A consumer brand wants a robot vacuum and mop with a docking station, for households with hard floors, rugs and little time. The robot sweeps, sucks up dust and mops in one run. Then it returns to the station, which charges it and washes and dries its mop cloths, so that nobody handles a dirty cloth after each run. The owner only carries clean water in and used water out, empties the dust now and then, and rinses what gets dirty.

It must pass under sofas and kitchen plinths, turn in narrow places, cross low door bars and meet furniture gently. The station stands against a wall in a kitchen or hall, among splashes, hair and grit. It is a middle-priced product: cost matters, but visible surfaces must look clean and stay tight.

A moulder and assembler of small appliances will make it under contract. Side actions in moulds must be kept few, and assembly is by hand with powered screwdrivers.

| Need | Target or limit |
|---|---|
| Volume | 100,000 a year |
| Robot height | at most 95 mm |
| Robot body width, soft bristles aside | at most 380 mm |
| Station with robot parked, closed | at most 440 wide, 460 deep, 480 mm high |
| Mass of both, dry | at most 11 kg |
| Suction | at least 2,000 Pa |
| Dust held | at least 250 ml |
| Mopping water on board | 200 ml |
| Station water, clean and used | at least 2.5 litres each; at most 4 kg per full container |
| Run at full power | at least 60 minutes |
| Recharge | at most 8 hours |
| Door bars | 10 mm |
| Mains | 230 V, 40 W, detachable cord with IEC 60320 C7 connector |
| Safety | IEC 60335 |

**Design reasoning**

**What the floor and the wall ask**

I allow 3.6 kg for the robot and 6.0 kg for the dry station. With 200 ml of water the robot weighs 3.8 × 9.81 = 37 N. The hardest steady drive is up the station's ramp; the hardest lift is used water from floor level into a container that can be carried away.

**Mops that wash themselves**

A fixed cloth plate is simplest, but the station would then need a moving scrubber. Turning pads bring their own motion: the station needs only a ribbed bed and water. One pad as wide as two would be 242 mm across, and would reach forward over roller and wheels. So there are two pads of 120 mm, 122 mm apart, 90 mm behind the centre. They trail everything that rolls, so on a straight run no wheel marks the wet floor.

**A flat round body**

A round body turns on the spot without catching corners. Caster, battery, roller, wheels and pads follow from front to back. The body is 85 mm high. A ranging turret of only 12 mm would make 97 mm and miss the limit, so the robot finds its way by an upward camera under a flush window. The price is that it needs light; in the dark under a sofa it must go by gyro and wheel encoders, which is to be tested.

The bumper covers the front half and moves 4 mm. The chassis behind it is cut back to a radius of 162.5 mm, so even a bumper pushed from 170 to 166 mm meets the wall first. Its springs take only about 0.015 J; at 0.3 m/s the robot brings 3.8 × 0.3² / 2 = 0.17 J, so the obstacle sensors must slow it below 0.09 m/s before it touches. That is still to be tried.

**Wheels that keep hold**

On the 7 degree ramp each tyre must push 37 × sin 7° / 2 = 2.3 N, or 0.08 N m at 35 mm radius. A 5 mN m motor through three stages of 11 to 43 teeth (59.7 to 1) gives about 0.22 N m at 90% a stage, and 4,800 rpm becomes 80 rpm, or 0.3 m/s.

The driver limits the wheel to 0.7 N m. That puts 47 N on the last gear's teeth; over a 6 mm face at module 0.7 this is about 30 MPa in the nylon gear. Earlier stages carry less and are 2.5 and 3.5 mm wide.

Each gearbox is also the swing arm, and drops the wheel 56.7 × sin 27° = 26 mm. Its spring pulls 0.48 N/mm × 33.5 mm = 16 N on a 22.4 mm lever, which is 6.3 N at the tyre. The ramp thus needs a friction of 2.3 / 6.3 = 0.37, plus what the pads' drag adds, which is to be tested; ribs across the ramp help wet tyres. Pads at rest would add 0.6 × 5 / 6.3 = 0.48, too much in all, so they must turn on the way up. At full drop the tyre force falls to about 4 N.

**Dust, from floor to filter**

The roller is 152 mm long, with three soft blades and three bristle strips, and turns at 8,000 / 6.65 = 1,200 rpm. It hangs in a frame that floats about 1 mm down and 4 mm up. One side brush feeds it from the right; the strip on the left waits for the next lane. Air passes a soft throat, the bin with its pleated filter, and a bought 2,200 Pa fan. A grille in the duct keeps fingers out while the bin is removed.

**Flat drives for the pads**

An upright spur gearbox like the side brush's reaches about 73 mm above the floor. A worm drive with its motor lying down ends below 48 mm, so the exhaust duct runs over the left one and a lobe of the water tank over the right one. The worm turns a 40-tooth wheel: 7,200 rpm becomes 180 rpm. At about 53% efficiency, 8 mN m gives 0.17 N m. A spring presses each disc down with 0.51 × 8.8 = 4.5 N. With a friction of 0.6 at a mean radius of 41 mm, 5 N including the disc's weight takes 0.12 N m.

**Water above, robot below**

Tanks beside the robot would add 2 × 156 mm to the width; behind it, they would add 191 mm to the depth. Both break the limits, so the tanks stand side by side over the bay and lift out under a lid.

The ramp raises the pad axes to about 34 mm above the floor, which leaves room for a removable tray and a sump. Each pad lies on the weirs of a 2.5 mm pool, so wash water must pass through it.

Pumping used water directly would send hair through the pump's valves. Instead an air pump draws a vacuum in the dirty tank. The lift from sump to standpipe top is 387 mm, or 3.8 kPa, and the tank is held at 6 kPa below the room.

**Walls, gears and shafts at 100,000 a year**

At this volume nearly all bodies are injection moulded: mostly 3 mm walls in the station and about 2 mm inside the robot, with draft and rounded inside corners. Slides are kept for shapes that need them, such as the bed of the bumper's band and the top shell's vents.

Most skins are ABS. Flame-retardant grades carry the mains parts, most boards and the battery: rear shell, liner, tank well, chassis and battery cover. Gear cases are glass-filled PBT, since ABS would crack in the grease. Axles are headed steel, bushes sintered bronze, worms turned brass; foam is die-cut, and the roller's core and blades are extruded.

**Power and wiring**

The pack is 14.4 V and 5.2 Ah, or 75 Wh. The main board lies over it, with sockets round its edge. Motors, fans, pumps, sensors, pack and enclosed 20 V supply are bought. The station's supply and control board stand above the bay, ahead of a dam that parts them from the pumps. The mains lead has its own fork. Leads to the top shell and bumper have loops, so that they can be plugged in with these parts held 100 mm above their places.

**Building and opening it**

Gearboxes are built aside and lowered into the chassis, then come duct, fan, board and water tank, and the top shell closes it. Bumper, bin and lid follow from above; battery, roller guard, side brush and pads from below. In the station, the base takes tray and liner, then electrics, fascia, tank well, side and rear skins, rim, tanks, lid and last the front cover.

The owner takes out bin, tanks and tray, peels off the pads and unhooks the roller guard. The battery lies behind three screws.

**Check against the brief**

The model below still lacks the lift for the pads and the lower water tanks; it can't be released for tooling until both are in.

- Volume: the processes suit 100,000 a year. Not costed.
- Robot height: met, 85 mm as it stands; to be checked again with the lift for the pads. Width: met, about 342 mm over the bumper's bead.
- Station: met, 392 mm over the finger lugs, about 420 mm deep over the side brush's bristles and 431.5 mm high. The cord's connector stands out behind and must fit in the remaining 40 mm. The open lid reaches about 652 mm high and 23 mm behind the back, so the station needs that gap from the wall.
- Mass: 9.6 kg estimated; to be weighed.
- Suction: the fan is rated at 2,200 Pa; losses in the airway are to be tested.
- Dust: to be tested. The bin has about 280 ml after filter and finger wells, but only about 160 ml of it lies below the rim of the inlet's stack, 90 ml too little. So a soft silicone flap, on a collar round the stack, falls shut when the fan stops, and the room above the rim holds dust too. The flap takes 2 ml and swings through 9 ml, which leaves 280 - 11 = 269 ml. 250 ml would cover the filter, though, so whether that much goes in and stays in, and what suction the flap costs, is to be tested.
- Mopping water: met. Behind the fan there is room for about 5,460 mm² × 36.4 mm, which less the lid's rim is 198 ml brimful, and a working fill is less. The hose and docking parts underneath keep the tank from going deeper, so a lobe reaches forward over the right pad's gearbox. It adds about 900 mm² × 20.9 mm = 19 ml and drains back into the tank. That makes 217 ml, which leaves 17 ml of air over 200 ml. The station doesn't refill it; the owner must, under the robot's lid, and whether that will do is to be asked of the buyer.
- Station water: the clean tank meets it with 3.3 litres up to the tops of its standpipes, and then weighs about 3.3 + 0.5 = 3.8 kg. Filled to the brim it comes to about 4 kg, with no margin left. So the tank must become about 10 mm lower: 27,000 mm² × 10 mm takes off 0.27 kg and leaves 3.0 litres. The dirty tank is the same moulding, so its level sensor must come down 10 mm too and stop it at about 2.7 litres; that is to be tested.
- Washing and drying: to be tested. The dryer is a 3 W fan without a heater, so the drying time has to be worked out.
- Run: the motors' rated outputs sum to 28 W. At 60% efficiency, with 18 W for the fan and 3 W for electronics, that is 68 W, or 66 minutes with the pack run flat. A tenth held back already brings it just under 60, so the usable charge, aged too, has to be worked out. To be tested.
- Recharge: 75 Wh at about 14 W is 5.4 hours, plus the taper. To be tested.
- Door bars: not met until the pads can lift; the rest is to be tested. Caster nose, skids and skis lead a bar under the robot, but the roller frame lifts only 4 mm by itself. Nothing leads a bar under the pads, which give way by 2.5 mm: a narrow one, once past the wheels, meets their edges. Their lift must clear it.
- Mains: charging 20 W, pumps 10 W, dryer 3 W and logic 1.5 W make 34.5 W from the supply, so about 40 W at the plug. To be measured. The inlet takes a C7 connector: met.
- Safety: to be tested, with splashes, hair and grit on the station.

The pads cannot lift. The robot must keep off carpet by its ultrasonic sensor, so rugs are not vacuumed with the pads on. The brief wants them done in the same run, and that is missed. The pads need a lift that carries the wet cloths clear of the pile; its stroke, and what it takes of the 10 mm left in height, have to be worked out.

design.py (build123d, millimetres) builds the pieces and their assembly, and ends with product, the parts list, where each made piece names the folder of its shop programs. Its other words: bodies: what moves as one, the first standing still; joins: how the copies of a body hold; joints: a tree, each at 0 in the pose drawn; stops: copies that meet at the end of a range; couples: gears, screws, belts and cables; followers: pushed along until they touch; springs: their two ends; cables: drawn only; order: each copy with the way it comes from, and how far; show: about six seconds of the product at work; bends: pressed aside as the other moves; carries: the load of its use; yearly: how many are made in a year; spec: the ratings, loads, sizes and flows of such a product; drives: what moves each axis; tools: tool points with their payload. Part 1 of 5:

FILE: design.py
"""Robot vacuum and mop, parked in its washing station."""

import math
from functools import cache
from itertools import product as pairs

from build123d import *


SIDES = (1, -1)  # the robot's left (+x) and right
DRAFT = 0.6
WALL = 3.0  # station skins and tanks
THIN = 2.0  # inner mouldings
COVE, THIN_COVE = WALL / 2, THIN / 2  # radius of the inside corners between such walls; the outside has one wall more
SHUT_OFF = 3  # degrees of lean where the halves of a mould shut on each other
SEAM = 0.2
BOSS, PILOT, CLEAR = 6.2, 2.3, 3.2  # for 2.9 thread-forming screws
SMALL_BOSS, SMALL_PILOT, SMALL_CLEAR = 4.8, 1.75, 2.5  # for 2.2 thread-forming screws

# Station, outside
HALF, FRONT, BACK, TOP = 193, -68, 230, 414
FRONT_R, BACK_R = 68, 58
FRONT_SEAM, BACK_SEAM = FRONT + FRONT_R, BACK - BACK_R
LIP = 5.8  # the skins turn in by this much
PLINTH, TOE, TOE_R, TOE_H = 31, -180, 76, 1.7
SOFFIT = 11  # slope under the overhang, degrees
FASCIA_FACE, SKIN_EDGE, FASCIA_BACK = (7, 243.5, 38), (23, 253, 54), (30, 259, 58)  # y, z and radius of each curve's corner
BAY_HALF, BAY_TOP, BAY_R = 178, 148, 9
OVAL_Y, OVAL_Z, OVAL_L, OVAL_H = 120, 61, 51, 22
FINGER_Z, FINGER_H, FINGER_W, FINGER_PROUD = 334, 25, 10, 3
GROOVE_Y, GROOVE_Z, GROOVE_H = 214, 47, 8
COLLAR = (177, -15, 209, 36)  # half width, front, back, corner
COLLAR_TOP, LID_TOP = 425, 431.5
LID = (181, -24, 216, 39)
TOUCH_Y, TOUCH_X, TOUCH_D = -41, (-41, 0, 41), 22
TILT, DOCK_Y, DOCK_Z = 7, -6, 23  # the robot's floor on the ramp
TRACK_HALF = 150
GRIP_X, GRIP_PITCH, GRIP_FIRST, GRIPS = (86, 130), 11, -163, 12

# Station, inside
BASE_GATE = (35, -10)
TRAY = (129, 17.5, 190, 45)
TRAY_FLOOR, TRAY_RIM = 6, 24
SUMP, SUMP_PLAN, SUMP_FLOOR = (0, 179), (11, 148, 188, 8), 4.5
NOZZLE_Y, VENT_X = 174, 100
POOL, WEIRS = 2.5, range(-40, 41, 20)  # depth of the beds under the pads; y of the ribs across them, from a pad's axis
WINGS_Y, WINGS_TOP, WINGS_OVER = (45, 165), 45, 9  # splash walls on the tray's sides, and their height over the robot's floor
PROBE_AT, PROBE_Z = (-37, 180), 14  # at this level in the basin the water pump is stopped
MAINS_D, MAINS_GUIDE = 5, (-143, 114, 175)
CHOCK, CHOCK_X = [(-34, -0.4), (-17, 3), (-14.6, 3), (-6.8, -0.4)], (102, 128)  # ahead of a parked tyre
GUIDE_X, GUIDE_Y, GUIDE_Z = 147, 94, 80
LINER_BACK, LINER_R, ROOF, STEP_TOP = 166.5, 120, 152, 56
FLARE, FLARE_Y = 5.3, 37
STEP = (140, 100, 209, 40)
LINER_SCREWS = [(s * x, y) for s in SIDES for x, y in ((182, 98), (146, 180))]
BEACON_SCREWS = [(s * 172, OVAL_Y) for s in SIDES]
FASCIA_SCREWS = [(s * 118, 40) for s in SIDES]
WELL_POSTS = [(s * x, y) for s in SIDES for x, y in ((150, 56), (104, 132))]
STAND = 5  # height of the bosses that carry bought units and boards
SUPPLY_AT, SUPPLY_EARS = (-68, 76), [(-61, 0), (61, 0)]
CONTROL_AT, CONTROL_SIZE = (66, 74), (92, 56)
CONTROL_HOLES = list(pairs((-42, 42), (-24, 24)))
CONTROL_SOCKETS = {  # x, y; the plugs come from above
    "supply": (-40, 0), "dryer": (-32, 23), "air pump": (-23, 23), "water pump": (-14, 23), "contacts": (-5.7, 23), "bay beacon": (4.5, 23), "dirty level": (15, 23), "clean level": (25, 23),
    "right beacon": (-30, -23), "dirty tank": (-16, -23), "touch": (0, -23), "probe": (16, -23), "left beacon": (30, -23),
}
PUMPS_AT, PUMP_EARS = [(28, 130), (-28, 130)], [(0, -19), (0, 19)]
DRYER_AT, DRYER_EARS, DRYER_AXIS = (0, 197), [(-32, 0), (32, 0)], 36
CONTACT_X, LEAF_SCREW_Y, LEAF_T, LEAF_W, LEAF_R = 22, 179, 0.3, 8, 1.2
LEAF_SET = 12  # degrees: its last leg is bent so much less than it sits, and presses with 2 N
LEAF_PATH = [(185, 61.15), (171, 61.15), (171, 78), (156.6, 78), (156.6, 69.5)]  # y, z of the strip's middle
WELL = (160, 0, 200, 30)
WELL_FLOOR, FLANGE, WELL_DRAFT = 262, 404.4, 0.75
EAR_Z = FLANGE + 1.6  # middle of the skins' screw ears
SKIN_SCREWS = [(s * 181, y) for s in SIDES for y in (36, 140)] + [(s * 70, 217) for s in SIDES]
SIDE_TONGUES, BACK_TONGUES, TONGUE_W = (55, 148), (-90, 90), 20
RIM_SCREWS = [(s * 167, y) for s in SIDES for y in (58, 160)] + [(x, 203.4) for x in (-100, 0, 100)]
RIM_PROPS = (-125, -88, -50, -17, 17, 50, 88, 125)
COVER_MAGNET_X, COVER_MAGNET_Z, SHELF_X = 173, (FINGER_Z, 386), (-110, -80, 80, 110)
CUP_FLOOR, KEEPER = 0.05, 3.08  # from a wing to the magnet in its cup, and to the cover's magnet
TOUCH_SIZE, TOUCH_HOLES, TOUCH_Z, TOUCH_SOCKET = (128, 26), [(-59, 0), (59, 0)], 407, (20, 7)
LAMPS_Y = 9  # behind the middle of each key
HINGE_X, HINGE_Y, HINGE_Z, LID_OPEN = range(-125, 126, 50), 212.2, 418.7, 97
LID_RIBS = [(-3.7, LID[1] + 1.5), (3.7, LID[1] + 1.5), (-13, 98), (13, 98)]  # beside each knuckle: x, and the front end
EYE, CHEEK, CHEEK_X = 9.6, 4.5, 7.25  # a knuckle of either lid: an eye that grips its pin, between two cheeks
LID_PIN, LID_PIN_L, TIGHT, FREE = 3, 20, 2.95, 3.2
TANK_X, TANK_Y, TANK_SIZE, TANK_BOTTOM, TANK_H = 80, 100, (78, 95.5, 28), 264, 138
TANK_LATCH, LATCH_HALF = 14, 12  # length and half width of the hooks that hold a tank's lid
HOOK_WINDOW, BARB_Z = (-0.6, 2.3), -TANK_LATCH - 0.1  # in the lid over each barb, from the tank's rim outward
TANK_HOOK = [(HOOK_WINDOW[1], 0), (2.15, BARB_Z), (1.1, BARB_Z), (1.1, BARB_Z - 0.6), (2.6, BARB_Z - 4), (3.5, BARB_Z - 4), (3.8, 0)]
SPIGOT, SPIGOT_H = WALL + 2, 9  # how far the lid's spigot stands inside the tank's outline
SEAL_CROWN, SEAL_ROOT, SEAL_SQUEEZE = 4, 1.5, 0.4  # its crown lies under the lid, its root in a groove of the lid
TANK_MAGNET = (0, -30)  # in the floor: tells the station that the dirty tank is in
PORTS, PORT_D, PORT_STEP, STANDPIPE_D = [(-44, 70), (44, 70)], 14.4, 268, 17.6
FLOAT_RING, FLOAT_H = (31, 20), {1: 16, -1: 28}  # outside and bore; the dirty tank's is taller, for a magnet that reaches its sensor through two walls
SLOT_H = 4  # the strainer at the foot of the pickup bell
FILLER, FILLER_D = (0, -56), 56
HANDLE_LEGS, HANDLE_SEAT = [(-48, 6), (48, 6)], 12
FEET = list(pairs((-88, 88), (45, 162)))
INLET_AT, INLET_EARS, INLET_SEAT = (-95, 78), [(-14.5, 0), (14.5, 0)], BACK - 10  # x, z

# Robot, outside. Its own frame: the origin is its centre on its floor, and it faces -y.
R, HEIGHT = 170, 85
SKIRT, SHELL_SKIRT, RIDGE = 23, 35, 83
BUMPER_END, SHELL_END, BUMP = 7, 12, 4
BAND_Z, BAND_END, BAND_R, BAND_T = 49.5, -29, 21, 1.8
BEAD_W, BEAD_H, BEAD_R = 3.5, 1.2, 1.1  # round the band
COVER_R, COVER_BOTTOM, COVER_T = 155, 81.5, 2.8
CAMERA_Y, CAMERA_SIZE = -76, 59
KEY_AT, KEY_SIZE, LAMP_AT = (-59, -79), 20, (-59, -57)
GRILLE_Y, GRILLE_Z, GRILLE_PITCH = 19, 40, 3.6

# Robot, inside
BELLY, FLOOR, RIM, DECK = 13, 16, 22.6, 77
SHOULDER, RELIEF = 73, 4  # where the shell's and the bumper's skirts turn in; length of the relief at their ends
NOSE_R = 162.5  # of the chassis behind the bumper
UNDER_DECK, KEY_FLANGE, SUNK = DECK - 2.5, DECK - THIN, 3.2  # SUNK: the heads of the shell's screws
POSTS, POST_TOP = [(s * x, y) for s in SIDES for x, y in ((76, -129), (88, 24), (83, 128))], 70.5
TAB_SCREWS, TAB_POST = [(0, -139), (128, -52), (-128, -52)], 5.2
TAB_PLAY, SKEW = (0.15, 1.6, 1.6), 0.9  # sideways in each slot; degrees that the bumper swings about its front post
SPRING_X, SPRING_Z, SPRING_Y = 61, 27, (-149, -135)
OPTO_SCREW_Y, OPTO_Z = -130.5, 30
EYES = (0, 14, -14, -62)  # infrared sensors behind the band, degrees from the front
EYE_Z = 53
CLIFFS, CLIFF_R, CLIFF_EAR, CLIFF_TOP = (15, -15, 68, -68), 150.5, (-15.5, 0), 27
COVER_HINGE_X, COVER_HINGE_Y, COVER_HINGE_Z, KNUCKLE_R, COVER_OPEN = 21.5, 158.3, 82, 3, 150
HINGE_HALF, HINGE_SCREWS = 32, list(pairs((-10, 10), (120, 148)))
CATCHES = [(s * 45, -122) for s in SIDES]
SWITCH_AT, SWITCH_Z = (108, -78), DECK - 1.5
HANG = 71  # the camera and the key board hang at this height
CAMERA_HOLES = [(-13, 0), (13, 0)]
KEY_BOARD_AT, KEY_BOARD_SIZE, KEY_BOARD_HOLES = (-56, -70), (36, 36), [(-14, 14), (14, -14)]
BOARD_AT, BOARD_SIZE, BOARD_Z, BOARD_T = (0, -98), (134, 70), 59.2, 1.6
BOARD_HOLES = list(pairs((-61, 61), (-5, 22)))
REAR_SOCKETS = {"left wheel": 48, "left mop": 36.5, "fan": 27, "battery": 14.5, "roller": 4, "receiver": -4.5, "doser": -12.5, "contacts": -21, "right mop": -36.5, "right wheel": -48}  # x
FRONT_SOCKETS = {"speaker": 33.5, "carpet": 26, "left drop": 17.5, "left bump": 8.5, "left front drop": -0.5, "eyes": -11.5, "right front drop": -22.5, "right bump": -31.5, "right drop": -40.5, "keys": -50.5, "brush": -60}
SIDE_SOCKETS, KEY_SOCKET = {"switch": 8.5, "camera": -16.5}, 5  # y on the left edge; y on the key board's left edge
PEG = 5.25  # from the edge to the peg of a Micro-Fit socket
BATTERY_Y, BATTERY_SIZE, BATTERY_Z = -89, (134, 37, 37), 16
BATTERY_ROOF, PLUG_ROOM = BATTERY_Z + BATTERY_SIZE[2] + 1, 15
BATTERY_SCREWS = [(s * 42, -115) for s in SIDES] + [(0, -62.5)]
CASTER_Y, TRAIL, CASTER_D = -137, 7, 18
CASTER_KEEL, CASTER_SLOPE = (-3.3, 2.5), 32  # y and z of the keel's heel
CARPET_AT, CARPET_EAR, CARPET_TOP = (100, -100), (0, -13.5), 24
PLATE_Y, PLATE_SCREW_Y, PLATE_T, PLATE_W, PLATE_R = 167.2, 158, 0.5, 13, 0.5
PLATE_PATH = [(152, 23.45), (PLATE_Y - PLATE_T / 2, 23.45), (PLATE_Y - PLATE_T / 2, 38)]

# Spur gears: one pinion and two step gears serve wheels and side brush
MODULE, PINION, WHEEL, SHIFT = 0.7, 11, 43, 0.3
ROLLER_PINION, ROLLER_WHEEL = 20, 34
CENTRES = MODULE * (PINION + WHEEL) / 2
FIRST_STAGE, STAGE_GAP, OVERLAP = 2.5, 0.5, 0.3  # a pinion is wider than its wheel by the overlap
FACES, ROLLER_FACES = (2.5, 3.5, 6), (4, 4)  # each stage is as wide as its torque asks: 30 MPa in the axle gear's teeth at the driver's limit
GEAR_ROOM, CASE_R, CASE_DEPTH, ROLLER_DEPTH = 16.3, 18.3, 16.5, 12
PIN, PIN_L, ROLLER_PIN_L, PIN_FOOT = 2, 18, 14, 0.8
MOTOR_D, MOTOR_SHAFT, MOTOR_BOSS, MOTOR_HOLES = 27.7, 2.3, 10, 16
MOTOR_365, MOTOR_385, MOTOR_VENT = 32.6, 37.8, 26
BUSH_L, BUSH_WALL, BUSH_LEAD, BUSH_FLAT, BUSH_GRIP = 3, 1.5, 0.3, 0.15, 0.05  # each bush is pressed in against a shoulder
NYLON_PLAY = 0.2  # comes off a nylon journal, which swells when damp
PIN_BORE = PIN + 0.15

# Wheels
TRACK, TYRE_D, TYRE_W, HUB_D, LUGS = 230, 70, 18, 60, 18
TYRE_KEYS, TYRE_KEY, KEY_STAGGER = 6, (1, 3), 25  # on each half of the rim; height and width; degrees, so that each lies under a lug
AXLE_Z, ARM, ARM_X, DROP, AXLE_D = TYRE_D / 2, 3 * CENTRES, 125, 27, 5
ARM_TRAIN = [(k * CENTRES, 0) for k in range(4)]
ARM_SCREWS = [(-10.6, 10.6), (-10.6, -10.6), (ARM + 13.6, 13.6), (ARM + 13.6, -13.6)]
ARM_LUG, SLEEVE_D, TRUNNION_D = 22.5, 32, 8
WHEEL_WELL = (104.2, 145.3, -38, 76)
HOOD_SCREWS = [(95.5, 35.5), (128, -47.5), (154, 30)]
HOOD_LOW, HOOD_HIGH = 68, 74
ARM_SPRING_X, LUG_PIN, LUG_PIN_END = 130.8, 3.4, 125.6
SPRING_SLOT, BRIDGE = (127.4, 134.7, -36.5, 62), (-33, -29)  # in the hood's roof; y of the bar across it that the spring is hooked round
LIFT_SWITCH, LIFT_EAR, PLUNGER_Z = (137.8, 35.8), (0, -11.5), 56.6  # the arm's lug presses it in the last 3 degrees of the drop

# Roller
ROLLER_Y, ROLLER_Z, ROLLER_D, ROLLER_HALF, CORE_D, CORE_BORE = -15, 19, 38, 76, 20, 10
CHAMBER_R, CHAMBER_X, MOUTH_Z = 20.5, (-86, 82), 5.5
PIVOT_Y, PIVOT_Z, PIVOT_D, PIVOT_ARMS, SAG, LIFT = -57, 22, 4.4, (-58, 28), -1.5, 5.7
PIVOT_SCREWS = [(x + s * 5.5, -49.5) for x, s in zip(PIVOT_ARMS, (-1, 1))]
ROLLER_LINE = 140  # direction from the roller to its motor, degrees
ROLLER_TRAIN = [(ROLLER_Y + k * CENTRES * math.cos(math.radians(ROLLER_LINE)), ROLLER_Z + k * CENTRES * math.sin(math.radians(ROLLER_LINE))) for k in (2, 1, 0)]
ROLLER_CASE_SCREWS = [(10, 10), (-4, 43)]
ROLLER_COVER_SCREWS = [(-53, 48), (-2.5, 28.5)]
LATCHES, LATCH_Z = list(pairs((-45, 55), SIDES)), 12.5
GUARD_BARB = (27, LATCH_Z + 0.57)  # its tip: from the roller's axis, and z
SKID_Z, SKIS, SKI_TIP = 4.8, [(-85, -50), (-40, 50), (60, 79)], 30  # the skids hand a sill on to skis on the guard: x of each, and their reach ahead of the roller
SPOUT, SPOUT_TOP, THROAT_TOP = (-28, 28, -11.5, 4), 44, 52.4

BRUSH_AT, BRUSH_REACH, BRUSH_TURN, BRUSH_SKEW, BRUSH_CASE_Z = (-97, -100), 85, -95, -12, 38.5
TUFTS = (0, 180)
BRUSH_FOLDS = (230, 249, -2)  # degrees from each shaft to the one that drives it; the pinion passes the second step gear by 1.7
BRUSH_TRAIN = [tuple(sum(CENTRES * f(math.radians(a)) for a in BRUSH_FOLDS[:k]) for f in (math.cos, math.sin)) for k in (3, 2, 1, 0)]
BRUSH_SCREWS = [(-10, -54.5), (7, 21), (-35.5, -9)]

# Mop
PAD_X, PAD_Y, PAD_D, PAD_HOLE, DISC_Z = 61, 90, 120, 22, 5
MOP_Z, MOP_TURN, WORM_WHEEL, WORM_D, WORM_L = 32, -10, 40, 6.3, 14
WORM_Y = (MODULE * WORM_WHEEL + WORM_D) / 2
MOP_MOTOR_X, PAD_SHAFT_D, PAD_SQUARE, PAD_FLOAT = 16.5, 6, 4.6, (-1.5, 2.5)
PAD_END, WHEEL_SEAT, WORM_ROOM = 8.5, 5.5, 4.5  # z of the shaft's end, whose screw stays clear of the floor; its knurl passes through seal and bush; half the room between the bushes
WORM_BUSH_X, WORM_SHAFT_END, BALL = -8.4, -12, 3  # beyond the worm, a bush carries the motor's shaft and a ball takes its thrust
BALL_X = WORM_SHAFT_END - BALL / 2
MOP_VENT, MOP_VENT_AT = (17, 14), (MOP_MOTOR_X + 12.5, WORM_Y)
MOP_SCREWS = [(-20.5, 18), (2, -21.5), (28, -2.4)]
GUTTER_R, DRIP_AT, HOSE, NIPPLE = 30, (88, 77), 3, (3, 1.1)  # outside and bore, for 2 x 3 hose
WATER = (75.5, 118, 164.5)  # half width, front, back radius
WATER_Z, WATER_FILLER, WATER_OUTLET = 32.5, (-42, 138), (-30, 132)
WATER_LOBE = (-68, -36, 86, 48)  # over the right pad's gearbox: x, x, front and underside
DOSER_AT, DOSER_EARS = (-63, 55), [(-19, 0), (19, 0)]

# Air
BIN_HALF, BIN_Y, BIN_Z = 76, (-24, 17.5, 43), (17, 52, 78.5)
BIN_WALL, BIN_LATCH_Y, BIN_LATCH_Z = 1.8, 9.5, 70
BIN_HOOK_HALF, BIN_WINDOW, BIN_BARB = 4.3, (0.2, 2.3), BIN_LATCH_Z - 0.1  # a window in the lid over each barb, from the bin's rim outward
BIN_HOOK = [(BIN_WINDOW[1], BIN_Z[2]), (2.2, BIN_BARB), (1.3, BIN_BARB), (1.3, BIN_BARB - 0.5), (2.6, BIN_BARB - 2.7), (3.5, BIN_BARB - 2.7), (3.7, BIN_Z[2])]
FILTER, FILTER_FLANGE = (-35, 35, 25, 71), 1.2
DUCT, DUCT_Z = (38, 45.5, 114), (22, 42, 74)
DUCT_SCREWS = [(s * 42.5, 70) for s in SIDES]
DUCT_SLOTS, DUCT_SLOT = (6, 2), (8.3, 19)  # in its mouth: columns and rows; width and height
FAN_Y, FAN_D, FAN_Z, FAN_EARS = 85, 62, 44, [(s * 31, -21) for s in SIDES]
EXHAUST_X, FAN_OUTLET, EXHAUST_MOUTH = (32, 112), (92, 116, 49, 67), (86, 117, 48.2, 73)  # y, y, z, z

DOCK = Pos(0, DOCK_Y, DOCK_Z) * Rot(TILT, 0, 0)
AXES = {"z": (Plane.XY, 1), "x": (Plane.YZ, 1), "y": (Plane.XZ, -1)}


# Sketches and features


def tan(degrees):
    return math.tan(math.radians(degrees))


def polar(r, degrees, about=(0, 0)):
    return about[0] + r * math.cos(math.radians(degrees)), about[1] + r * math.sin(math.radians(degrees))


def about(origin, places):
    return [(origin[0] + x, origin[1] + y) for x, y in places]


def rect(x0, x1, y0, y1, r=0.0):
    with BuildSketch() as s:
        with Locations(((x0 + x1) / 2, (y0 + y1) / 2)):
            RectangleRounded(abs(x1 - x0), abs(y1 - y0), r) if r else Rectangle(abs(x1 - x0), abs(y1 - y0))
    return s.sketch


def rects(w, h, places, r=0.0):
    return [rect(x - w / 2, x + w / 2, y - h / 2, y + h / 2, r) for x, y in places]


def plan(size, inset=0.0):
    """A rounded rectangle about the y axis: half width, front, back, corner."""
    half, front, back, r = size
    return rect(inset - half, half - inset, front + inset, back - inset, r - inset)


def discs(d, places=((0, 0),)):
    return [Face(Wire.make_circle(d / 2, Plane((x, y, 0)))) for x, y in places]


def hexagon(flats):
    return outline(*(polar(flats / 3**0.5, 60 * k + 30) for k in range(6)))


def square(flats, r=0.35):
    return rects(flats, flats, [(0, 0)], r)


def outline(*corners):
    """A polygon; a corner's third number is its radius."""
    with BuildSketch() as s:
        Polygon(*(c[:2] for c in corners), align=None)
        for x, y, r in (c for c in corners if len(c) > 2 and c[2]):
            fillet(s.vertices().sort_by_distance((x, y, 0))[0], r)
    return s.sketch


def belt(*circles):
    """The outline that a belt takes round circles (x, y, r), named anticlockwise."""
    ways = []
    for (x0, y0, r0), (x1, y1, r1) in zip(circles, circles[1:] + circles[:1]):
        ways.append(math.degrees(math.atan2(y1 - y0, x1 - x0) - math.acos((r0 - r1) / math.hypot(x1 - x0, y1 - y0))))
    with BuildSketch() as s:
        with BuildLine():
            for k, (x, y, r) in enumerate(circles):
                after, span = circles[(k + 1) % len(circles)], (ways[k] - ways[k - 1]) % 360
                ThreePointArc(*(polar(r, ways[k - 1] + span * f, (x, y)) for f in (0, 0.5, 1)))
                Line(polar(r, ways[k], (x, y)), polar(after[2], ways[k], after))
        make_face()
    return s.sketch


def squircle(size, at):
    """A square with bowed sides and round corners."""
    with BuildSketch() as s:
        with BuildLine():
            for k in range(4):
                ThreePointArc(polar(size * 0.615, 90 * k - 45, at), polar(size / 2, 90 * k, at), polar(size * 0.615, 90 * k + 45, at))
        make_face()
        fillet(s.vertices(), size * 0.3)
    return s.sketch


def drafted(sketch, start, end, draft=DRAFT, axis="z"):
    """Extrusions along an axis that narrow from start to end by the draft (or widen, if it is negative)."""
    plane, way = AXES[axis]
    solids, height = [], abs(end - start)
    for face in (f for one in (sketch if isinstance(sketch, list) else [sketch]) for f in one.faces()):
        face, z0, z1 = face if face.normal_at().Z > 0 else -face, start * way, end * way
        if len(face.edges()) == 1:
            r = face.edge().radius
            solid = Pos(face.edge().arc_center) * (Solid.make_cone(r, r - height * tan(draft), height) if draft else Solid.make_cylinder(r, height))
        elif draft < 0:
            wide = Face(face.outer_wire().offset_2d(-height * tan(draft), kind=Kind.INTERSECTION))
            solids += drafted(wide, end, start, -draft, axis)
            continue
        else:
            solid = Solid.extrude_taper(face, (0, 0, height), draft) if draft else Solid.extrude(face, (0, 0, height))
        solids.append(plane.location * Pos(0, 0, z0) * (solid if z1 > z0 else solid.mirror(Plane.XY)))
    return solids


def pad(sketch, start, end, draft=DRAFT, axis="z"):
    add(drafted(sketch, start, end, draft, axis))


def pocket(sketch, mouth, bottom, draft=DRAFT, axis="z"):
    add(drafted(sketch, mouth, bottom, draft, axis), mode=Mode.SUBTRACT)


def trim(sketch, start, end, draft=0.0, axis="z"):
    add(drafted(sketch, start, end, draft, axis), mode=Mode.INTERSECT)


def edges_at(shape, z):
    return [e for e in shape.edges() if all(abs((e @ t).Z - z) < 0.005 for t in (0, 0.5, 1))]


def inside_corners(part, z=None):
    """The edges where two faces meet in a sharp inside corner: all, or those at one height."""
    sides = {}
    for face in part.faces():
        for edge in face.edges() if z is None else edges_at(face, z):
            sides.setdefault(edge, []).append((face.normal_at(edge @ 0.5), edge % 0.5))
    return [edge for edge, s in sides.items() if len(s) == 2 and s[0][0].cross(s[0][1]).dot(s[1][0]) > 0.5]


def domed(sketch, start, end, r, draft=DRAFT):
    """Drafted extrusions whose far end is rounded all round."""
    return [s.fillet(r, edges_at(s, end)) for s in drafted(sketch, start, end, draft)]


def coved(sketch, start, end, wall):
    """Drafted extrusions: a shell's outside, or the room within so thick a wall, with its far end rounded by half the wall."""
    return domed(sketch, start, end, wall / 2) if wall else drafted(sketch, start, end)


def holes(d, places, mouth, bottom, axis="z"):
    pocket(discs(d, places), mouth, bottom, 0, axis)


def fence(outer, inner, root, tip, axis="z"):
    """A wall round an opening, thinner toward its tip."""
    add([a.cut(b) for a, b in zip(drafted(outer, root, tip, axis=axis), drafted(inner, tip, root, axis=axis))])


def bosses(places, root, tip, floor=None, small=False):
    """Screw bosses. The pilot is cored down to the root, or to the floor named."""
    size, pilot = (SMALL_BOSS, SMALL_PILOT) if small else (BOSS, PILOT)
    pad(discs(size, places), tip, root, -DRAFT)
    pocket(discs(pilot, places), tip, root if floor is None else floor, 0.55)


def posts(places, foot, top, d, tip=9):
    """Tall posts, cored from below, with a screw's pilot in the tip."""
    pad(discs(d, places), foot + 2, top - tip + THIN, 1)
    pad(discs(BOSS + 0.4, places), top - tip + THIN, top)
    pocket(discs(d - 3.6, places), foot, top - tip, 1)
    pocket(discs(PILOT, places), top, top - tip, 0.55)


def ear(across, z, root, screw, axis):
    """A forked ear, 2 thick at its screw, that stands off a skin along the skin's pull."""
    tip = screw + math.copysign(4, screw - root)
    grown = abs(screw - root) * tan(DRAFT)
    pad(rects(12, 2 + 2 * grown, [(across, z)]), root, tip, axis=axis)
    pocket(rects(CLEAR, 6, [(across, z)]), tip, screw - math.copysign(CLEAR / 2, screw - root), axis=axis)


def turned(*profile, at=(0, 0)):
    """A solid of revolution about z, from corners (r, z) or (r, z, radius)."""
    return Pos(*at) * Solid.revolve(Plane.XZ * outline(*profile).face(), 360, Axis.Z)


def rod(d, start, end, at, axis):
    return drafted(discs(d, [at]), start, end, 0, axis)[0]


def strip(path, thickness, radius):
    """The side view of a strip that is bent square at each inner point of its path."""
    steps = [(Vector(b) - Vector(a)).normalized() for a, b in zip(path, path[1:])]
    lefts = [Vector(-s.Y, s.X) for s in steps]
    shifts = [lefts[0], *(a + b for a, b in zip(lefts, lefts[1:])), lefts[-1]]
    turns = [0, *(round(a.cross(b).Z) for a, b in zip(steps, steps[1:])), 0]
    edge = lambda s: [(p[0] + s * v.X * thickness / 2, p[1] + s * v.Y * thickness / 2, abs(t) * (radius + thickness * (t != s))) for p, v, t in zip(path, shifts, turns)]
    return outline(*edge(1), *edge(-1)[::-1])


def teeth(count, shift=0.0, thinned=0.06):
    """An involute spur gear of 20 degrees with fully rounded roots, and a tooth on +x."""
    pitch = MODULE * count / 2
    base, root = pitch * math.cos(math.radians(20)), pitch - MODULE * (1.25 - shift)
    tip = pitch + MODULE * (shift + (0.9 if shift > 0 else 1))
    involute = lambda r: math.sqrt((r / base) ** 2 - 1) - math.acos(base / r)
    half = lambda r: math.degrees((MODULE * (math.pi / 2 + 2 * shift * tan(20)) - thinned) / (2 * pitch) + involute(pitch) - involute(max(r, base)))
    low = base if base > root + 0.05 else root
    radii, foot = (low, (low + tip) / 2, tip), min(low, root + MODULE / 2)
    gap = 360 / count - 2 * half(low)
    edges = []
    for a in (k * 360 / count for k in range(count)):
        up, down = ([polar(r, a + s * half(r)) for r in radii] for s in (-1, 1))
        edges += [Edge.make_three_point_arc(*up), Edge.make_line(up[2], down[2]), Edge.make_three_point_arc(*down[::-1])]
        sides = a + half(low), a + half(low) + gap
        edges.append(Edge.make_three_point_arc(polar(foot, sides[0]), polar(foot * (1 - math.radians(gap) / 2), a + 180 / count), polar(foot, sides[1])))
        edges += [Edge.make_line(polar(low, side), polar(foot, side)) for side in sides if low > foot]
    return Face(Wire(edges))


def phases(train, counts):
    """How far each gear of a train is turned so that all mesh; the last stands at 0. counts: (pinion, wheel) of each stage."""
    turns = [0.0]
    for (x0, y0), (x1, y1), (small, big) in reversed(list(zip(train, train[1:], counts))):
        way = math.degrees(math.atan2(y0 - y1, x0 - x1))
        turns.insert(0, way + 180 + 180 / small - (turns[0] - way) * big / small)
    return turns


def ramp(y):
    """Height of the robot's floor above the station's."""
    return DOCK_Z + (y - DOCK_Y) * tan(TILT)


# The station


def tower(inset=0.0, front=FRONT, front_r=FRONT_R):
    x, y0, y1 = HALF - inset, front + inset, BACK - inset
    return outline((-x, y0, front_r - inset), (x, y0, front_r - inset), (x, y1, BACK_R - inset), (-x, y1, BACK_R - inset))


def overhang(curve, inset=0.0):
    """Seen from the side: all that lies ahead of and under one of the curves round the bay."""
    y, z, r = curve
    y, z = y + inset, z + inset * tan((90 - SOFFIT) / 2)
    return outline((-200, -60), (y, -60), (y, z, r + inset), (-200, z + (y + 200) * tan(SOFFIT)))


def plinth(inset=0.0):
    """The base's body: a ramp with a hollow track and two chocks, and the basin that the tray lies in. Inset, it is the room under these."""
    under = 2 * inset
    with BuildPart() as p:
        pad(tower(inset - under * tan(DRAFT), TOE, TOE_R), -under, PLINTH - inset)
        pocket(outline((TOE - 10, TOE_H - inset - 1.6), (FASCIA_FACE[0], PLINTH - inset), (FASCIA_FACE[0], 60), (TOE - 10, 60)), -200, 200, 0, "x")
        if inset:
            tops = [f for f in p.faces() if f.normal_at().Z > 0.9]
            fillet([e for f in tops for e in f.edges() if abs(e.center().Y - FASCIA_FACE[0]) > 0.01], COVE)
        track = outline((-TRACK_HALF, -inset, 60), (TRACK_HALF, -inset, 60), (TRACK_HALF + 90, 22 - inset), (-TRACK_HALF - 90, 22 - inset))
        add([DOCK * s for s in drafted(track, -200, 120, 0, "y")], mode=Mode.SUBTRACT)
        add(domed(plan(TRAY, -0.8 - inset), PLINTH + 1, TRAY_FLOOR - inset, COVE + inset, 1), mode=Mode.SUBTRACT)
        if inset:
            fillet([e for e in p.edges(Select.NEW) if e.center().Y > TRAY[1] + TRAY[3]], COVE)
        pocket(plan(SUMP_PLAN, -inset), TRAY_FLOOR, SUMP_FLOOR - inset, 0)
        chock = outline(*((y, z - inset) for y, z in CHOCK))
        add([DOCK * drafted(chock, s * (CHOCK_X[0] + inset), s * (CHOCK_X[1] - inset), 0, "x")[0] for s in SIDES])
    return p.part


def make_base():
    with BuildPart() as room:
        add(plinth(WALL))
        pocket([rect(x - 0.95, x + 0.95, -120, BACK) for x in (-125, -105, -35, 35, 105, 125)], PLINTH, 0)  # ribs
        pocket([rect(-HALF, HALF, y - 0.95, y + 0.95) for y in (-100, -55, -10, 70, 120, 205)], PLINTH, 0)
        pocket(discs(BOSS, LINER_SCREWS + BEACON_SCREWS), PLINTH - 9, PLINTH, -DRAFT)
        pocket(discs(3.8, [BASE_GATE]), -1, PLINTH, -DRAFT)
    with BuildPart() as p:
        add(plinth())
        add(room.part, mode=Mode.SUBTRACT)
        grips = [rect(s * GRIP_X[0], s * GRIP_X[1], y - 1, y + 1) for s in SIDES for y in range(GRIP_FIRST, GRIP_FIRST + GRIPS * GRIP_PITCH, GRIP_PITCH)]
        add([DOCK * s for s in drafted(grips, -0.3, 0.6, 25)])
        pocket(discs(PILOT, LINER_SCREWS + BEACON_SCREWS), PLINTH, PLINTH - 9, 0.55)
        slots = rects(2.4, TONGUE_W + 1, pairs((LIP - HALF - 1, HALF - LIP + 1), SIDE_TONGUES)) + rects(TONGUE_W + 1, 2.4, pairs(BACK_TONGUES, [BACK - LIP + 1]))
        pocket(slots, PLINTH, PLINTH - WALL - COVE, 0)
        guides = [(s * GUIDE_X, GUIDE_Y) for s in SIDES]
        pad(discs(16, guides), PLINTH - 1, GUIDE_Z, 1)
        pocket(discs(12, guides), PLINTH - WALL - 0.01, GUIDE_Z - THIN, 1)
        pad(discs(7, guides), GUIDE_Z, GUIDE_Z + 10.3, 0.55)
        pocket(discs(PILOT, guides), GUIDE_Z + 10.3, GUIDE_Z - THIN, 0.55)
    return p.part


def make_guide_roller():
    with BuildPart() as p:
        add(turned((3.7, 0), (8.6, 0), (9, 0.5), (8.9, 9.5), (8.4, 10), (7, 10), (6.8, 2), (5.4, 2), (5.2, 10), (3.6, 10)))
    return p.part


def bed_plans(inset=0.0):
    """Under each pad a bed, which runs back under a nozzle."""
    return [belt((s * PAD_X, DOCK_Y + PAD_Y, 55 - inset), (s * PAD_X, NOZZLE_Y, 9 - inset)) for s in SIDES]


def under_robot(top):
    """All that lies lower than so far over the parked robot's floor."""
    return DOCK * drafted(rect(-200, 200, -50, 250), top, -80, 0)[0]


def scrub_bed(inset, top):
    return [s & under_robot(top) for s in drafted(bed_plans(inset), TRAY_FLOOR, 60, 2)]


def tray_notch(inset=0.0):
    return rect(PROBE_AT[0] - 7 + inset, 8 - inset, SUMP[1] - 9 + inset, 220, 7 - inset)


def make_wash_tray():
    with BuildPart() as pools:  # a pad lies on its bed's rim and weirs, so the water must pass through it; a slit drains the pools afterwards
        pad(bed_plans(3), 60, TRAY_FLOOR, 1)
        add(under_robot(-POOL), mode=Mode.SUBTRACT)
        fillet([e for e in pools.edges() if max((e @ t).Z for t in (0, 1)) < 59], THIN_COVE)
        add([DOCK * s for s in drafted(rects(300, 2.6, [(0, PAD_Y + y) for y in WEIRS]), -POOL - 0.5, 0.5, 12)], mode=Mode.SUBTRACT)
        add([DOCK * s for s in drafted(rects(1.8, PAD_D - 12, both([(PAD_X, PAD_Y - 4)])), 1, -POOL, 4)])
    with BuildPart() as wings:
        fence(plan(TRAY), plan(TRAY, THIN - 0.25), TRAY_RIM, WINGS_TOP)
        trim(rect(-200, 200, *WINGS_Y), TRAY_RIM, WINGS_TOP, 2)
        add(under_robot(WINGS_OVER), mode=Mode.INTERSECT)
    with BuildPart() as p:
        pad(plan(TRAY), TRAY_RIM, TRAY_FLOOR, 1.5)
        pocket(plan(TRAY, THIN), TRAY_RIM, TRAY_FLOOR + THIN, 1.5)
        add(scrub_bed(0, 0))
        # a notch lets it slide out past the waste pipe and the level probe; slots over the sump strain the water
        add(drafted(tray_notch(-THIN), TRAY_FLOOR, TRAY_RIM, 1.5)[0] & drafted(plan(TRAY, 0.5), TRAY_RIM, TRAY_FLOOR, 1.5)[0])
        add(scrub_bed(THIN, -POOL - THIN), mode=Mode.SUBTRACT)
        fillet(inside_corners(p.part), THIN_COVE)
        fillet(edges_at(p.part, TRAY_FLOOR), THIN_COVE + THIN)
        add(wings.part)
        add(pools.part, mode=Mode.SUBTRACT)
        pocket(tray_notch(), TRAY_FLOOR, TRAY_RIM, 1.5)
        pocket(rects(1.6, 14, pairs(range(-8, 9, 4), [SUMP[1] - 21]), 0.7), TRAY_FLOOR + THIN, TRAY_FLOOR, 0)
    return p.part


def make_waste_pipe():  # reaches into the sump, and takes an 8 x 11 hose
    with BuildPart() as p:
        tip = SUMP_FLOOR + 1.3 - STEP_TOP
        add(turned((3.5, tip), (4.7, tip), (5.2, -4), (5.8, -WALL), (5.8, 0), (7, 0), (7, 1.5), (4.6, 1.5), (4.45, 12), (3.35, 12), (3.08, -16)))
    return p.part


def bay(inset=0.0):
    """The liner's body, open to the front: the bay, and a low step behind it over the tray."""
    x, y = BAY_HALF + 3.5 - inset, LINER_BACK + 1.3 - inset
    with BuildPart() as p:
        add(coved(outline((-x, -10), (x, -10), (x, y, LINER_R - inset), (-x, y, LINER_R - inset)), PLINTH, ROOF - inset, inset))
        add(coved(plan(STEP, inset), PLINTH, STEP_TOP - inset, inset))
        # behind the fascia its mouth flares toward the floor, so that the core leans where it shuts on the cavity
        corner = FLARE_Y - inset * tan(22.5)
        mouth = [(x + FLARE, -10), (x + FLARE, corner), (x - FLARE, corner + 2 * FLARE)]
        pad(outline(*mouth, *((-u, v) for u, v in mouth[::-1])), PLINTH, ROOF - inset, SHUT_OFF)
    return p.part


def liner_windows():
    return drafted(rects(LEAF_W + 2, 13, [(s * CONTACT_X, 74) for s in SIDES]) + rects(16, 8, [(0, 71)]), LINER_BACK - 3, LINER_BACK + 3, 0, "y")


def make_bay_liner():
    with BuildPart() as p:
        add(bay())
        pad(rects(22, 11, [(x - math.copysign(6.5, x), y) for x, y in LINER_SCREWS], 3), PLINTH, PLINTH + THIN, 0)
        add(bay(WALL), mode=Mode.SUBTRACT)
        trim(rect(-300, 300, FASCIA_BACK[0] + SEAM, 300), PLINTH, 300, DRAFT)
        holes(CLEAR, LINER_SCREWS, PLINTH + THIN, PLINTH)
        posts(WELL_POSTS, ROOF - WALL, WELL_FLOOR - WALL, 18)
        units = about(SUPPLY_AT, SUPPLY_EARS) + about(CONTROL_AT, CONTROL_HOLES) + [e for at in PUMPS_AT for e in about(at, PUMP_EARS)]
        bosses(units + FASCIA_SCREWS, ROOF, ROOF + STAND, ROOF - WALL)
        bosses([(s * CONTACT_X, LEAF_SCREW_Y) for s in SIDES] + about(DRYER_AT, DRYER_EARS), STEP_TOP, STEP_TOP + STAND, STEP_TOP - WALL)
        fence(rects(35, 19, [DRYER_AT], 2), rects(31, 15, [DRYER_AT], 1), STEP_TOP, STEP_TOP + STAND)
        pocket(rects(30.9, 14.9, [DRYER_AT], 0.95), STEP_TOP, STEP_TOP - WALL, 0)
        holes(11.8, [SUMP], STEP_TOP, STEP_TOP - WALL)
        holes(8.3, pairs((PAD_X, -PAD_X, VENT_X), [NOZZLE_Y]), STEP_TOP, STEP_TOP - WALL)
        holes(8.2, [PROBE_AT], STEP_TOP, STEP_TOP - WALL)
        x, y, z = MAINS_GUIDE  # a fork that keeps the mains lead off the roof's edge, and away from all others
        pad(rects(12, 2.4, [(x, y)]) + rects(1.6, 10, [(x + 5, y), (x - 5, y)]), ROOF, z + MAINS_D)
        pocket(rects(MAINS_D + 0.3, 6, [(x, y)]), z + MAINS_D, z - MAINS_D / 2 - 0.1)
        pad(rect(-135, 135, 103.6, 105.4), ROOF, ROOF + 8)  # a dam between the pumps and the electrics
        add(liner_windows(), mode=Mode.SUBTRACT)
    return p.part


def make_wash_nozzle():  # takes a 4 x 6 hose
    with BuildPart() as p:
        add(turned((0.8, -7), (2.2, -7), (3.2, -3.6), (4.05, -WALL), (4.05, 0), (5.5, 0), (5.5, 1.5), (2.6, 1.5), (2.45, 10), (1.4, 10), (1.2, -4)))
    return p.part


def make_dock_contact():
    with BuildPart() as p:
        pad(strip(LEAF_PATH, LEAF_T, LEAF_R), -LEAF_W / 2, LEAF_W / 2, 0, "x")
        holes(CLEAR, [(0, LEAF_SCREW_Y)], STEP_TOP, STEP_TOP + 10)
    return p.part


def fascia_body(inset=0.0):
    x, r = HALF - LIP - SEAM - inset, FRONT_R - LIP - inset
    y = FRONT + LIP + SEAM + inset
    with BuildPart() as p:
        pad(outline((0.9 - x, y, r), (x - 0.9, y, r), (x + 0.3, 60), (-x - 0.3, 60)), 0, 300, 0)
        pocket(overhang(FASCIA_FACE, inset), -200, 200, 0, "x")
        pocket(rect(-BAY_HALF - inset, BAY_HALF + inset, -20, BAY_TOP + inset, BAY_R + inset), FASCIA_FACE[0] - 1, 70, axis="y")
        trim(outline((-100, PLINTH + inset + 1.35), (70, PLINTH + inset - 0.4), (70, 300), (-100, 300)), -200, 200, 0, "x")
    return p.part


def make_fascia():
    with BuildPart() as p:
        add(fascia_body())
        fillet([e for e in p.edges().filter_by(Axis.Z) if abs(e.center().Y - FASCIA_FACE[0]) < 0.01], 1.8)  # runs on round the soffit and the bay
        add(fascia_body(WALL), mode=Mode.SUBTRACT)
        trim(overhang(FASCIA_BACK), -200, 200, 0, "x")
        for x, y in FASCIA_SCREWS:
            ear(x, ROOF + STAND + 1, FASCIA_FACE[0] + 1, y, "y")
    return p.part


def panel(inset=0.0):
    with BuildSketch() as s:
        add(rect(FRONT_SEAM + SEAM + inset, BACK_SEAM - SEAM - inset, PLINTH + inset + 0.1, TOP - inset))
        add(overhang(SKIN_EDGE, inset), mode=Mode.SUBTRACT)
    return s.sketch


def oval(inset=0.0):
    return belt(*((OVAL_Y + s * (OVAL_L - OVAL_H) / 2, OVAL_Z, OVAL_H / 2 - inset) for s in SIDES))


@cache
def make_left_panel():
    with BuildPart() as p:
        pad(panel(), HALF - LIP, HALF, 1, "x")
        chamfer(p.faces().sort_by(Axis.X)[-1].edges(), 0.4)
        pocket(panel(WALL), HALF - LIP, HALF - WALL, 1, "x")
        pad([rect(27, 170, z - 0.7, z + 0.7) for z in (110, 190, 270, 340)], HALF - WALL, HALF - LIP + 0.5, 0, "x")
        pad(rects(TONGUE_W, 7, pairs(SIDE_TONGUES, [PLINTH - 2.5])), HALF - LIP, HALF - LIP + 2, 0, "x")
        for x, y in SKIN_SCREWS[:2]:
            ear(y, EAR_Z, HALF - WALL, x, "x")
        pocket(oval(), HALF, HALF - 1.3, 0, "x")
        pocket(oval(2), HALF, HALF - WALL, 0, "x")
    return p.part


def mirrored(shape):
    with BuildPart() as p:
        add(shape)
        mirror(about=Plane.YZ, mode=Mode.REPLACE)
    return p.part


def make_right_panel():
    return mirrored(make_left_panel())


def make_oval_window():
    with BuildPart() as p:
        add([Pos(0, -OVAL_Y, -OVAL_Z) * s for s in drafted(oval(0.1), -1.3, 0, 0, "x")])
    return p.part


def skin_height(inset, seam, end):
    """A skin's top and bottom, seen from the side."""
    lean = abs(end - seam) * tan(0.55)  # they lean in from its seam, for draft
    return outline((seam, PLINTH + inset), (end, PLINTH + inset + lean), (end, TOP - inset - lean), (seam, TOP - inset))


def make_rear_shell():
    with BuildPart() as room:
        pad(tower(WALL), 0, TOP, 0)
        trim(skin_height(WALL, BACK_SEAM - 1, BACK), -200, 200, 0, "x")
        pocket(rects(500, 2.3, pairs([0], (65, 150, 235, 320))), BACK, BACK_SEAM - 2, 0.55, "y")  # ribs
        pad(tower(LIP), 0, TOP + 1, 0)
        pocket(rects(500, GROOVE_H + 2 * WALL, [(0, GROOVE_Z)]), BACK, GROOVE_Y - WALL, 1, "y")
    with BuildPart() as p:
        pad(tower(), 0, TOP, 0)
        trim(skin_height(0, BACK_SEAM + SEAM, BACK + 1), -200, 200, 0, "x")
        add(room.part, mode=Mode.SUBTRACT)
        pocket(rects(500, GROOVE_H, [(0, GROOVE_Z)]), BACK, GROOVE_Y, 1, "y")  # takes the mains cord to either side
        pad(rects(TONGUE_W, 7.5, pairs(BACK_TONGUES, [PLINTH - 2.25])), BACK - LIP, BACK - LIP + 2, 0, "y")
        for x, y in SKIN_SCREWS[4:]:
            ear(x, EAR_Z, BACK - WALL, y, "y")
        pocket(rects(3, 36, pairs(range(-42, 43, 7), [100]), 1.4), BACK, BACK - WALL, 0, "y")  # air for the dryer
        pocket(rects(20.4, 12.4, [INLET_AT], 2), BACK, BACK - WALL, 0, "y")  # IEC 60320 C8 inlet, screwed on from inside
        pad(discs(BOSS, about(INLET_AT, INLET_EARS)), INLET_SEAT, BACK - WALL, -DRAFT, "y")
        pocket(discs(PILOT, about(INLET_AT, INLET_EARS)), INLET_SEAT, BACK - 1.9, 0.55, "y")
    return p.part


def cover_magnets(proud):
    """Places so far ahead of the drafted faces of the tank well's wings."""
    return [(s * COVER_MAGNET_X, (FLANGE - 1 - z) * tan(0.55) - 1 - proud, z) for z in COVER_MAGNET_Z for s in SIDES]


def make_front_cover():
    with BuildPart() as room:
        pad(tower(WALL), 0, TOP, 0)
        trim(skin_height(WALL, FRONT_SEAM + 1, FRONT), -200, 200, 0, "x")
        pocket(overhang(SKIN_EDGE, WALL), -200, 200, 0, "x")
        pad(tower(LIP), 0, TOP + 1, 0)
        for x, y, z in cover_magnets(KEEPER):
            pocket(discs(9, [(x, z)]), y, FRONT, -DRAFT, "y")
        pocket(rects(2.2, 6.5, pairs(SHELF_X, [FLANGE + 3.2])), FRONT, FRONT + 14, axis="y")  # fins that lie on the well's flange, under the rim
    with BuildPart() as p:
        pad(tower(), 0, TOP, 0)
        add(finger_lugs())
        trim(skin_height(0, FRONT_SEAM - SEAM, FRONT - 1), -200, 200, 0, "x")
        pocket(overhang(SKIN_EDGE), -200, 200, 0, "x")
        add(room.part, mode=Mode.SUBTRACT)
        for x, y, z in cover_magnets(KEEPER):
            holes(6.1, [(x, z)], y, y - 3, "y")
            pocket(discs(5, [(x, z)]), y - 3, -44, 0.55, "y")
    return p.part


def finger_lugs():
    """Half a lens at each side seam, to pull the cover off by."""
    foot = ((FINGER_H / 2) ** 2 + FINGER_W**2) / (2 * FINGER_W)
    r = (foot**2 + FINGER_PROUD**2) / (2 * FINGER_PROUD)
    ball = Solid.make_sphere(r, Plane.XZ)
    return [Pos(s * (HALF + FINGER_PROUD - r), FRONT_SEAM + foot - FINGER_W, FINGER_Z) * ball for s in SIDES]

def make_tank_well():
    ports = [p for s in SIDES for p in about((s * TANK_X, TANK_Y), PORTS)]
    with BuildPart() as p:
        pad(tower(LIP + 1.5), FLANGE, FLANGE - WALL, 0)
        add(domed(plan(WELL, -WALL), FLANGE - 1, WELL_FLOOR - WALL, COVE + WALL, WELL_DRAFT))
        fillet(inside_corners(p.part), COVE)
        pad(plan(WELL, -THIN), FLANGE - 1, COLLAR_TOP - WALL - 0.3)
        wing = [(9, -1), (9, 1.8), (1.3, 1.8, THIN_COVE / 2), (1.3, 13.5)]  # with its rib; it has cups for the magnets that hold the front cover
        wing = outline(*wing, *((-x, *rest) for x, *rest in wing[::-1]))
        add([Pos(s * COVER_MAGNET_X, 0) * drafted(wing, FLANGE - 1, FINGER_Z - 7, 0.55)[0] for s in SIDES])
        fillet(inside_corners(p.part, FLANGE) + inside_corners(p.part, FLANGE - WALL), THIN_COVE)
        for x, y, z in cover_magnets(CUP_FLOOR):
            pad(discs(8.8, [(x, z)]), y + 0.5, y - 2.8, axis="y")
            holes(6.1, [(x, z)], y - 2.8, y, "y")
        add(domed(plan(WELL), FLANGE, WELL_FLOOR, COVE, WELL_DRAFT), mode=Mode.SUBTRACT)
        pocket(plan(WELL), FLANGE, COLLAR_TOP, -DRAFT)
        pad([rect(-1, 1, 8, 192)], WELL_FLOOR, WELL_FLOOR + 20)
        fillet(inside_corners(p.part, WELL_FLOOR), THIN_COVE)
        pad(rects(120, 2, pairs((-TANK_X, TANK_X), (30, 90, 148))), WELL_FLOOR, TANK_BOTTOM, 0)
        holes(7, WELL_POSTS, WELL_FLOOR, WELL_FLOOR - 0.7)
        holes(CLEAR, WELL_POSTS, WELL_FLOOR, WELL_FLOOR - WALL)
        pad(discs(PORT_D - 0.5, ports), WELL_FLOOR, PORT_STEP, 1.5)
        pad(discs(11.1, ports), PORT_STEP, PORT_STEP + 6)  # takes an O-ring 11 x 2
        pad(discs(9, ports[3:]), WELL_FLOOR - WALL, WELL_FLOOR - 16, 1)  # for the 8 x 11 waste hose
        pad(discs(9, ports[:3]), WELL_FLOOR - WALL, WELL_FLOOR - 5, 1)
        pad(discs(5.2, ports[:3]), WELL_FLOOR - 5, WELL_FLOOR - 16, 1)  # for 4 x 6 hoses
        pocket(discs(6.6, ports), PORT_STEP + 6, WELL_FLOOR - WALL)
        pocket(discs(6.2, ports[3:]) + discs(2.9, ports[:3]), WELL_FLOOR - WALL, WELL_FLOOR - 16)
        pad(discs(BOSS, SKIN_SCREWS), EAR_Z - 1, FLANGE, 0)
        bosses(SKIN_SCREWS, FLANGE - WALL, FLANGE - 8, EAR_Z - 1)
        bosses(RIM_SCREWS, FLANGE, COLLAR_TOP - WALL)
        bosses(about((0, TOUCH_Y), TOUCH_HOLES), FLANGE, TOUCH_Z, FLANGE - WALL, small=True)
        pocket(rects(17, 9, about((0, TOUCH_Y), [TOUCH_SOCKET]), 2), FLANGE, FLANGE - WALL, 0)
    return p.part


def make_seal_keeper():  # closes an O-ring's groove
    with BuildPart() as p:
        add(turned((5.56, 0), (6.85, 0), (6.8, 2.4), (6.4, 3), (5.56, 3)))
    return p.part


def make_key_lamp():
    with BuildPart() as p:
        add(turned((0, -1), (1.6, -1), (1.6, 0), (0.8, 0), (0.8, 2.3), (0, 2.3)))
    return p.part


def hinge_fins(width, places, root):
    """Fins with round ends about the lid's hinge, at these places of each knuckle."""
    with BuildPart() as p:
        pad(belt((HINGE_Y, HINGE_Z, 2.9), (HINGE_Y, 2 * root - HINGE_Z, 2.9 + abs(root - HINGE_Z) * 2 * tan(1))), -width, width, 0, "x")
        trim(rect(-width / 2, width / 2, 200, 230), root, HINGE_Z + math.copysign(4, HINGE_Z - root), DRAFT)
    return [Pos(x + dx, 0) * p.part for x in HINGE_X for dx in places]


def make_top_rim():
    with BuildPart() as p:
        pad(tower(LIP + SEAM), TOP - WALL, TOP - 0.2, 0)
        pad(plan(COLLAR), TOP - 1, COLLAR_TOP, 1)
        chamfer(p.faces().sort_by(Axis.Z)[-1].edges(), 0.8)
        pocket(plan(COLLAR, WALL), TOP - WALL, COLLAR_TOP - WALL, 1)
        fillet(inside_corners(p.part), COVE)
        pocket(plan(WELL), COLLAR_TOP, COLLAR_TOP - WALL, 0)
        holes(CLEAR, RIM_SCREWS, COLLAR_TOP, COLLAR_TOP - WALL)
        pocket(discs(BOSS + 1, RIM_SCREWS[4:]), TOP - WALL, COLLAR_TOP - WALL)
        pad([rect(x - 0.9, x + 0.9, COLLAR[2] + 1, 222) for x in RIM_PROPS], TOP - WALL, FLANGE)  # carry the open lid's stop down to the well's flange
        pocket(discs(TOUCH_D, pairs(TOUCH_X, [TOUCH_Y])), TOP - 0.2, TOP - 0.7, 60)
        holes(1.65, pairs(TOUCH_X, [TOUCH_Y + LAMPS_Y]), TOP, TOP - WALL)
        add(hinge_fins(CHEEK, (-CHEEK_X, CHEEK_X), TOP - 1))
        pad(rects(CHEEK - 0.6, 3, [(x + s * CHEEK_X, COLLAR[2]) for x, s in pairs(HINGE_X, SIDES)]), TOP - 1, HINGE_Z + 2)  # webs that tie them to the collar
        holes(FREE, [(HINGE_Y, HINGE_Z)], -HALF, HALF, "x")
    return p.part


def make_station_lid():
    with BuildPart() as p:
        pad(plan(LID), COLLAR_TOP, LID_TOP, 2)
        fillet(p.faces().sort_by(Axis.Z)[-1].edges(), 3)
        pocket(plan(LID, WALL), COLLAR_TOP, LID_TOP - WALL, 2)
        fillet(p.faces().filter_by(Axis.Z).sort_by(Axis.Z)[1].edges(), 1)
        pad(rects(2 * LID[0] - 3, 1.4, pairs([0], (30, 98, 166))) + [rect(x + dx - 0.9, x + dx + 0.9, front, LID[2] - 1.5) for x in HINGE_X for dx, front in LID_RIBS], LID_TOP - WALL, COLLAR_TOP)
        add(hinge_fins(EYE, [0], LID_TOP - 1))
        holes(TIGHT, [(HINGE_Y, HINGE_Z)], -HALF, HALF, "x")
    return p.part


def tank_plan(inset=0.0):
    return plan((TANK_SIZE[0], -TANK_SIZE[1], TANK_SIZE[1], TANK_SIZE[2]), inset)


def tank_ends(half, start, end):
    """On the front and the back of a tank: from so far to so far outside its rim."""
    return [rect(-half, half, s * (TANK_SIZE[1] + start), s * (TANK_SIZE[1] + end)) for s in SIDES]


def make_tank():  # 3.3 litres under the tops of its two standpipes
    with BuildPart() as p:
        add(domed(tank_plan(), TANK_H, 0, COVE + WALL, 0.75))
        pad(tank_ends(LATCH_HALF + 1, -1, 2), TANK_H, TANK_H - TANK_LATCH)  # the lid's hooks catch under these
        add(domed(tank_plan(WALL), TANK_H, WALL, COVE, 0.75), mode=Mode.SUBTRACT)
        pocket(tank_plan(WALL - 0.8), TANK_H, TANK_H - 1.4, 30)
        pad(discs(STANDPIPE_D, PORTS), WALL, TANK_H - 9)
        fillet(inside_corners(p.part, WALL), THIN_COVE)
        pocket(discs(PORT_D, PORTS), 0, TANK_H - 9)
        pocket(discs(PORT_D + 1.4, PORTS), 0, 2, 25)
        pad(discs(11, [TANK_MAGNET]), WALL, WALL + THIN)
        holes(6.1, [TANK_MAGNET], 0, 3)
    return p.part


def bell_foot():
    """As high as the slots the bell flares, since the mould shuts on this cone."""
    return drafted(discs(27.5), 0, SLOT_H, SHUT_OFF)


def make_pickup_bell():  # over the clean tank's standpipe, so that the pump draws from the floor; its slots strain the water. A check valve in the pipe stops it from siphoning
    top = TANK_H - WALL - 1
    with BuildPart() as room:
        pad(discs(24), 0, top - 1.5)
        add([Rot(0, 0, 45 + 90 * k) * drafted(rect(STANDPIPE_D / 2 - 1.2, 14, -0.6, 0.6), top - 20, top, -DRAFT)[0] for k in range(4)], mode=Mode.SUBTRACT)  # ribs that grip the pipe's end
    with BuildPart() as p:
        pad(discs(27), 0, top)
        add(bell_foot())
        add(room.part, mode=Mode.SUBTRACT)
        add([Rot(0, 0, 15 + 30 * k) * drafted(rect(10, 15, -0.8, 0.8), 0, SLOT_H, 1)[0] for k in range(12)], mode=Mode.SUBTRACT)
    return p.part


def hook_lanes(profile):
    """At each end of a tank's lid, from corners (outside the rim, z). Their sides lean, since the mould shuts on them."""
    ends = [outline(*((s * (TANK_SIZE[1] + y), z) for y, z in profile)) for s in SIDES]
    return [drafted(end, -20, 20, 0, "x")[0] & drafted(lane, 0, -20, SHUT_OFF)[0] for end, lane in zip(ends, tank_ends(LATCH_HALF, -2, 7))]


def make_tank_top():  # it unhooks, so that the tank can be washed
    trough = lambda inset: rect(inset - 36, 36 - inset, inset - 18, 34 - inset, 9 - inset)  # room for the fingers under the handle
    with BuildPart() as p:
        pad([tank_plan(), *tank_ends(LATCH_HALF + 4, -1, 3.9)], 0, WALL, 0)
        pocket(tank_ends(LATCH_HALF, *HOOK_WINDOW), 0, WALL, 0)
        add(hook_lanes(TANK_HOOK))
        pocket(tank_plan(SPIGOT - 1.4) - tank_plan(SPIGOT), 0, SEAL_ROOT, 0)
        fence(tank_plan(SPIGOT), tank_plan(SPIGOT + 1.6), 0, -SPIGOT_H)
        pad(rects(2 * (TANK_SIZE[0] - SPIGOT) - 1, 1.8, pairs([0], (-24, 42))), 0, -SPIGOT_H)  # ribs against the vacuum
        fence(discs(FILLER_D + 4, [FILLER]), discs(FILLER_D, [FILLER]), WALL, 9)
        pocket(discs(FILLER_D, [FILLER]), 9, 0)
        pad(trough(-2.6), 0, -9, 3)
        pocket(trough(0), WALL, WALL - 9, 3)
        bosses(HANDLE_LEGS, WALL, HANDLE_SEAT)
    return p.part


def make_tank_seal():  # lies round the lid's spigot; the tank squeezes its crown by a sixth
    with BuildPart() as p:
        for end in (SEAL_CROWN + SEAL_ROOT, -3):
            pad(tank_plan(WALL - SEAL_SQUEEZE), 0, end, 10)
            pocket(tank_plan(SPIGOT + 0.2), end, 0, 1)
    return p.part


def make_tank_handle():
    with BuildPart() as p:
        pad(rects(116, 18, [(0, HANDLE_LEGS[0][1])], 8), 16, 22, 3)
        fillet(p.faces().sort_by(Axis.Z)[-1].edges(), 2)
        add(domed(rects(112, 14, [(0, HANDLE_LEGS[0][1])], 6), 16, 20, THIN_COVE, 3), mode=Mode.SUBTRACT)
        pad(discs(10, HANDLE_LEGS), 20, HANDLE_SEAT)
        pocket(discs(6.4, HANDLE_LEGS), 22, HANDLE_SEAT + THIN)
        holes(CLEAR, HANDLE_LEGS, HANDLE_SEAT, HANDLE_SEAT + THIN)
    return p.part


def bung(d, depth, vent=0.0):
    """A soft plug for a neck of that bore, with a bar to pull it by; its flange lies on z = 0."""
    with BuildPart() as p:
        add(turned((0, -depth), (d / 2 - 0.6, -depth), (d / 2 + 0.15, 1 - depth), (d / 2 + 0.25, 0), (d / 2 + 3, 0), (d / 2 + 3, 2), (d / 2 - 1.8, 2), (d / 2 - 2, 2 - depth), (0, 2 - depth)))
        pad(rect(1.2 - d / 2, d / 2 - 1.2, -1.2, 1.2), 1 - depth, 2)
        if vent:
            holes(vent, [(0, d / 4)], -depth, 0)
    return p.part


def make_tank_cap():
    return bung(FILLER_D, 7)


def ring(outer, bore, height):
    with BuildPart() as p:
        pad(discs(outer), 0, height, 0)
        holes(bore, [(0, 0)], 0, height)
    return p.part


def bare_board(size, places, d):
    with BuildPart() as p:
        pad(rects(*size, [(0, 0)], 3), 0, BOARD_T, 0)
        holes(d, places, 0, BOARD_T)
    return p.part
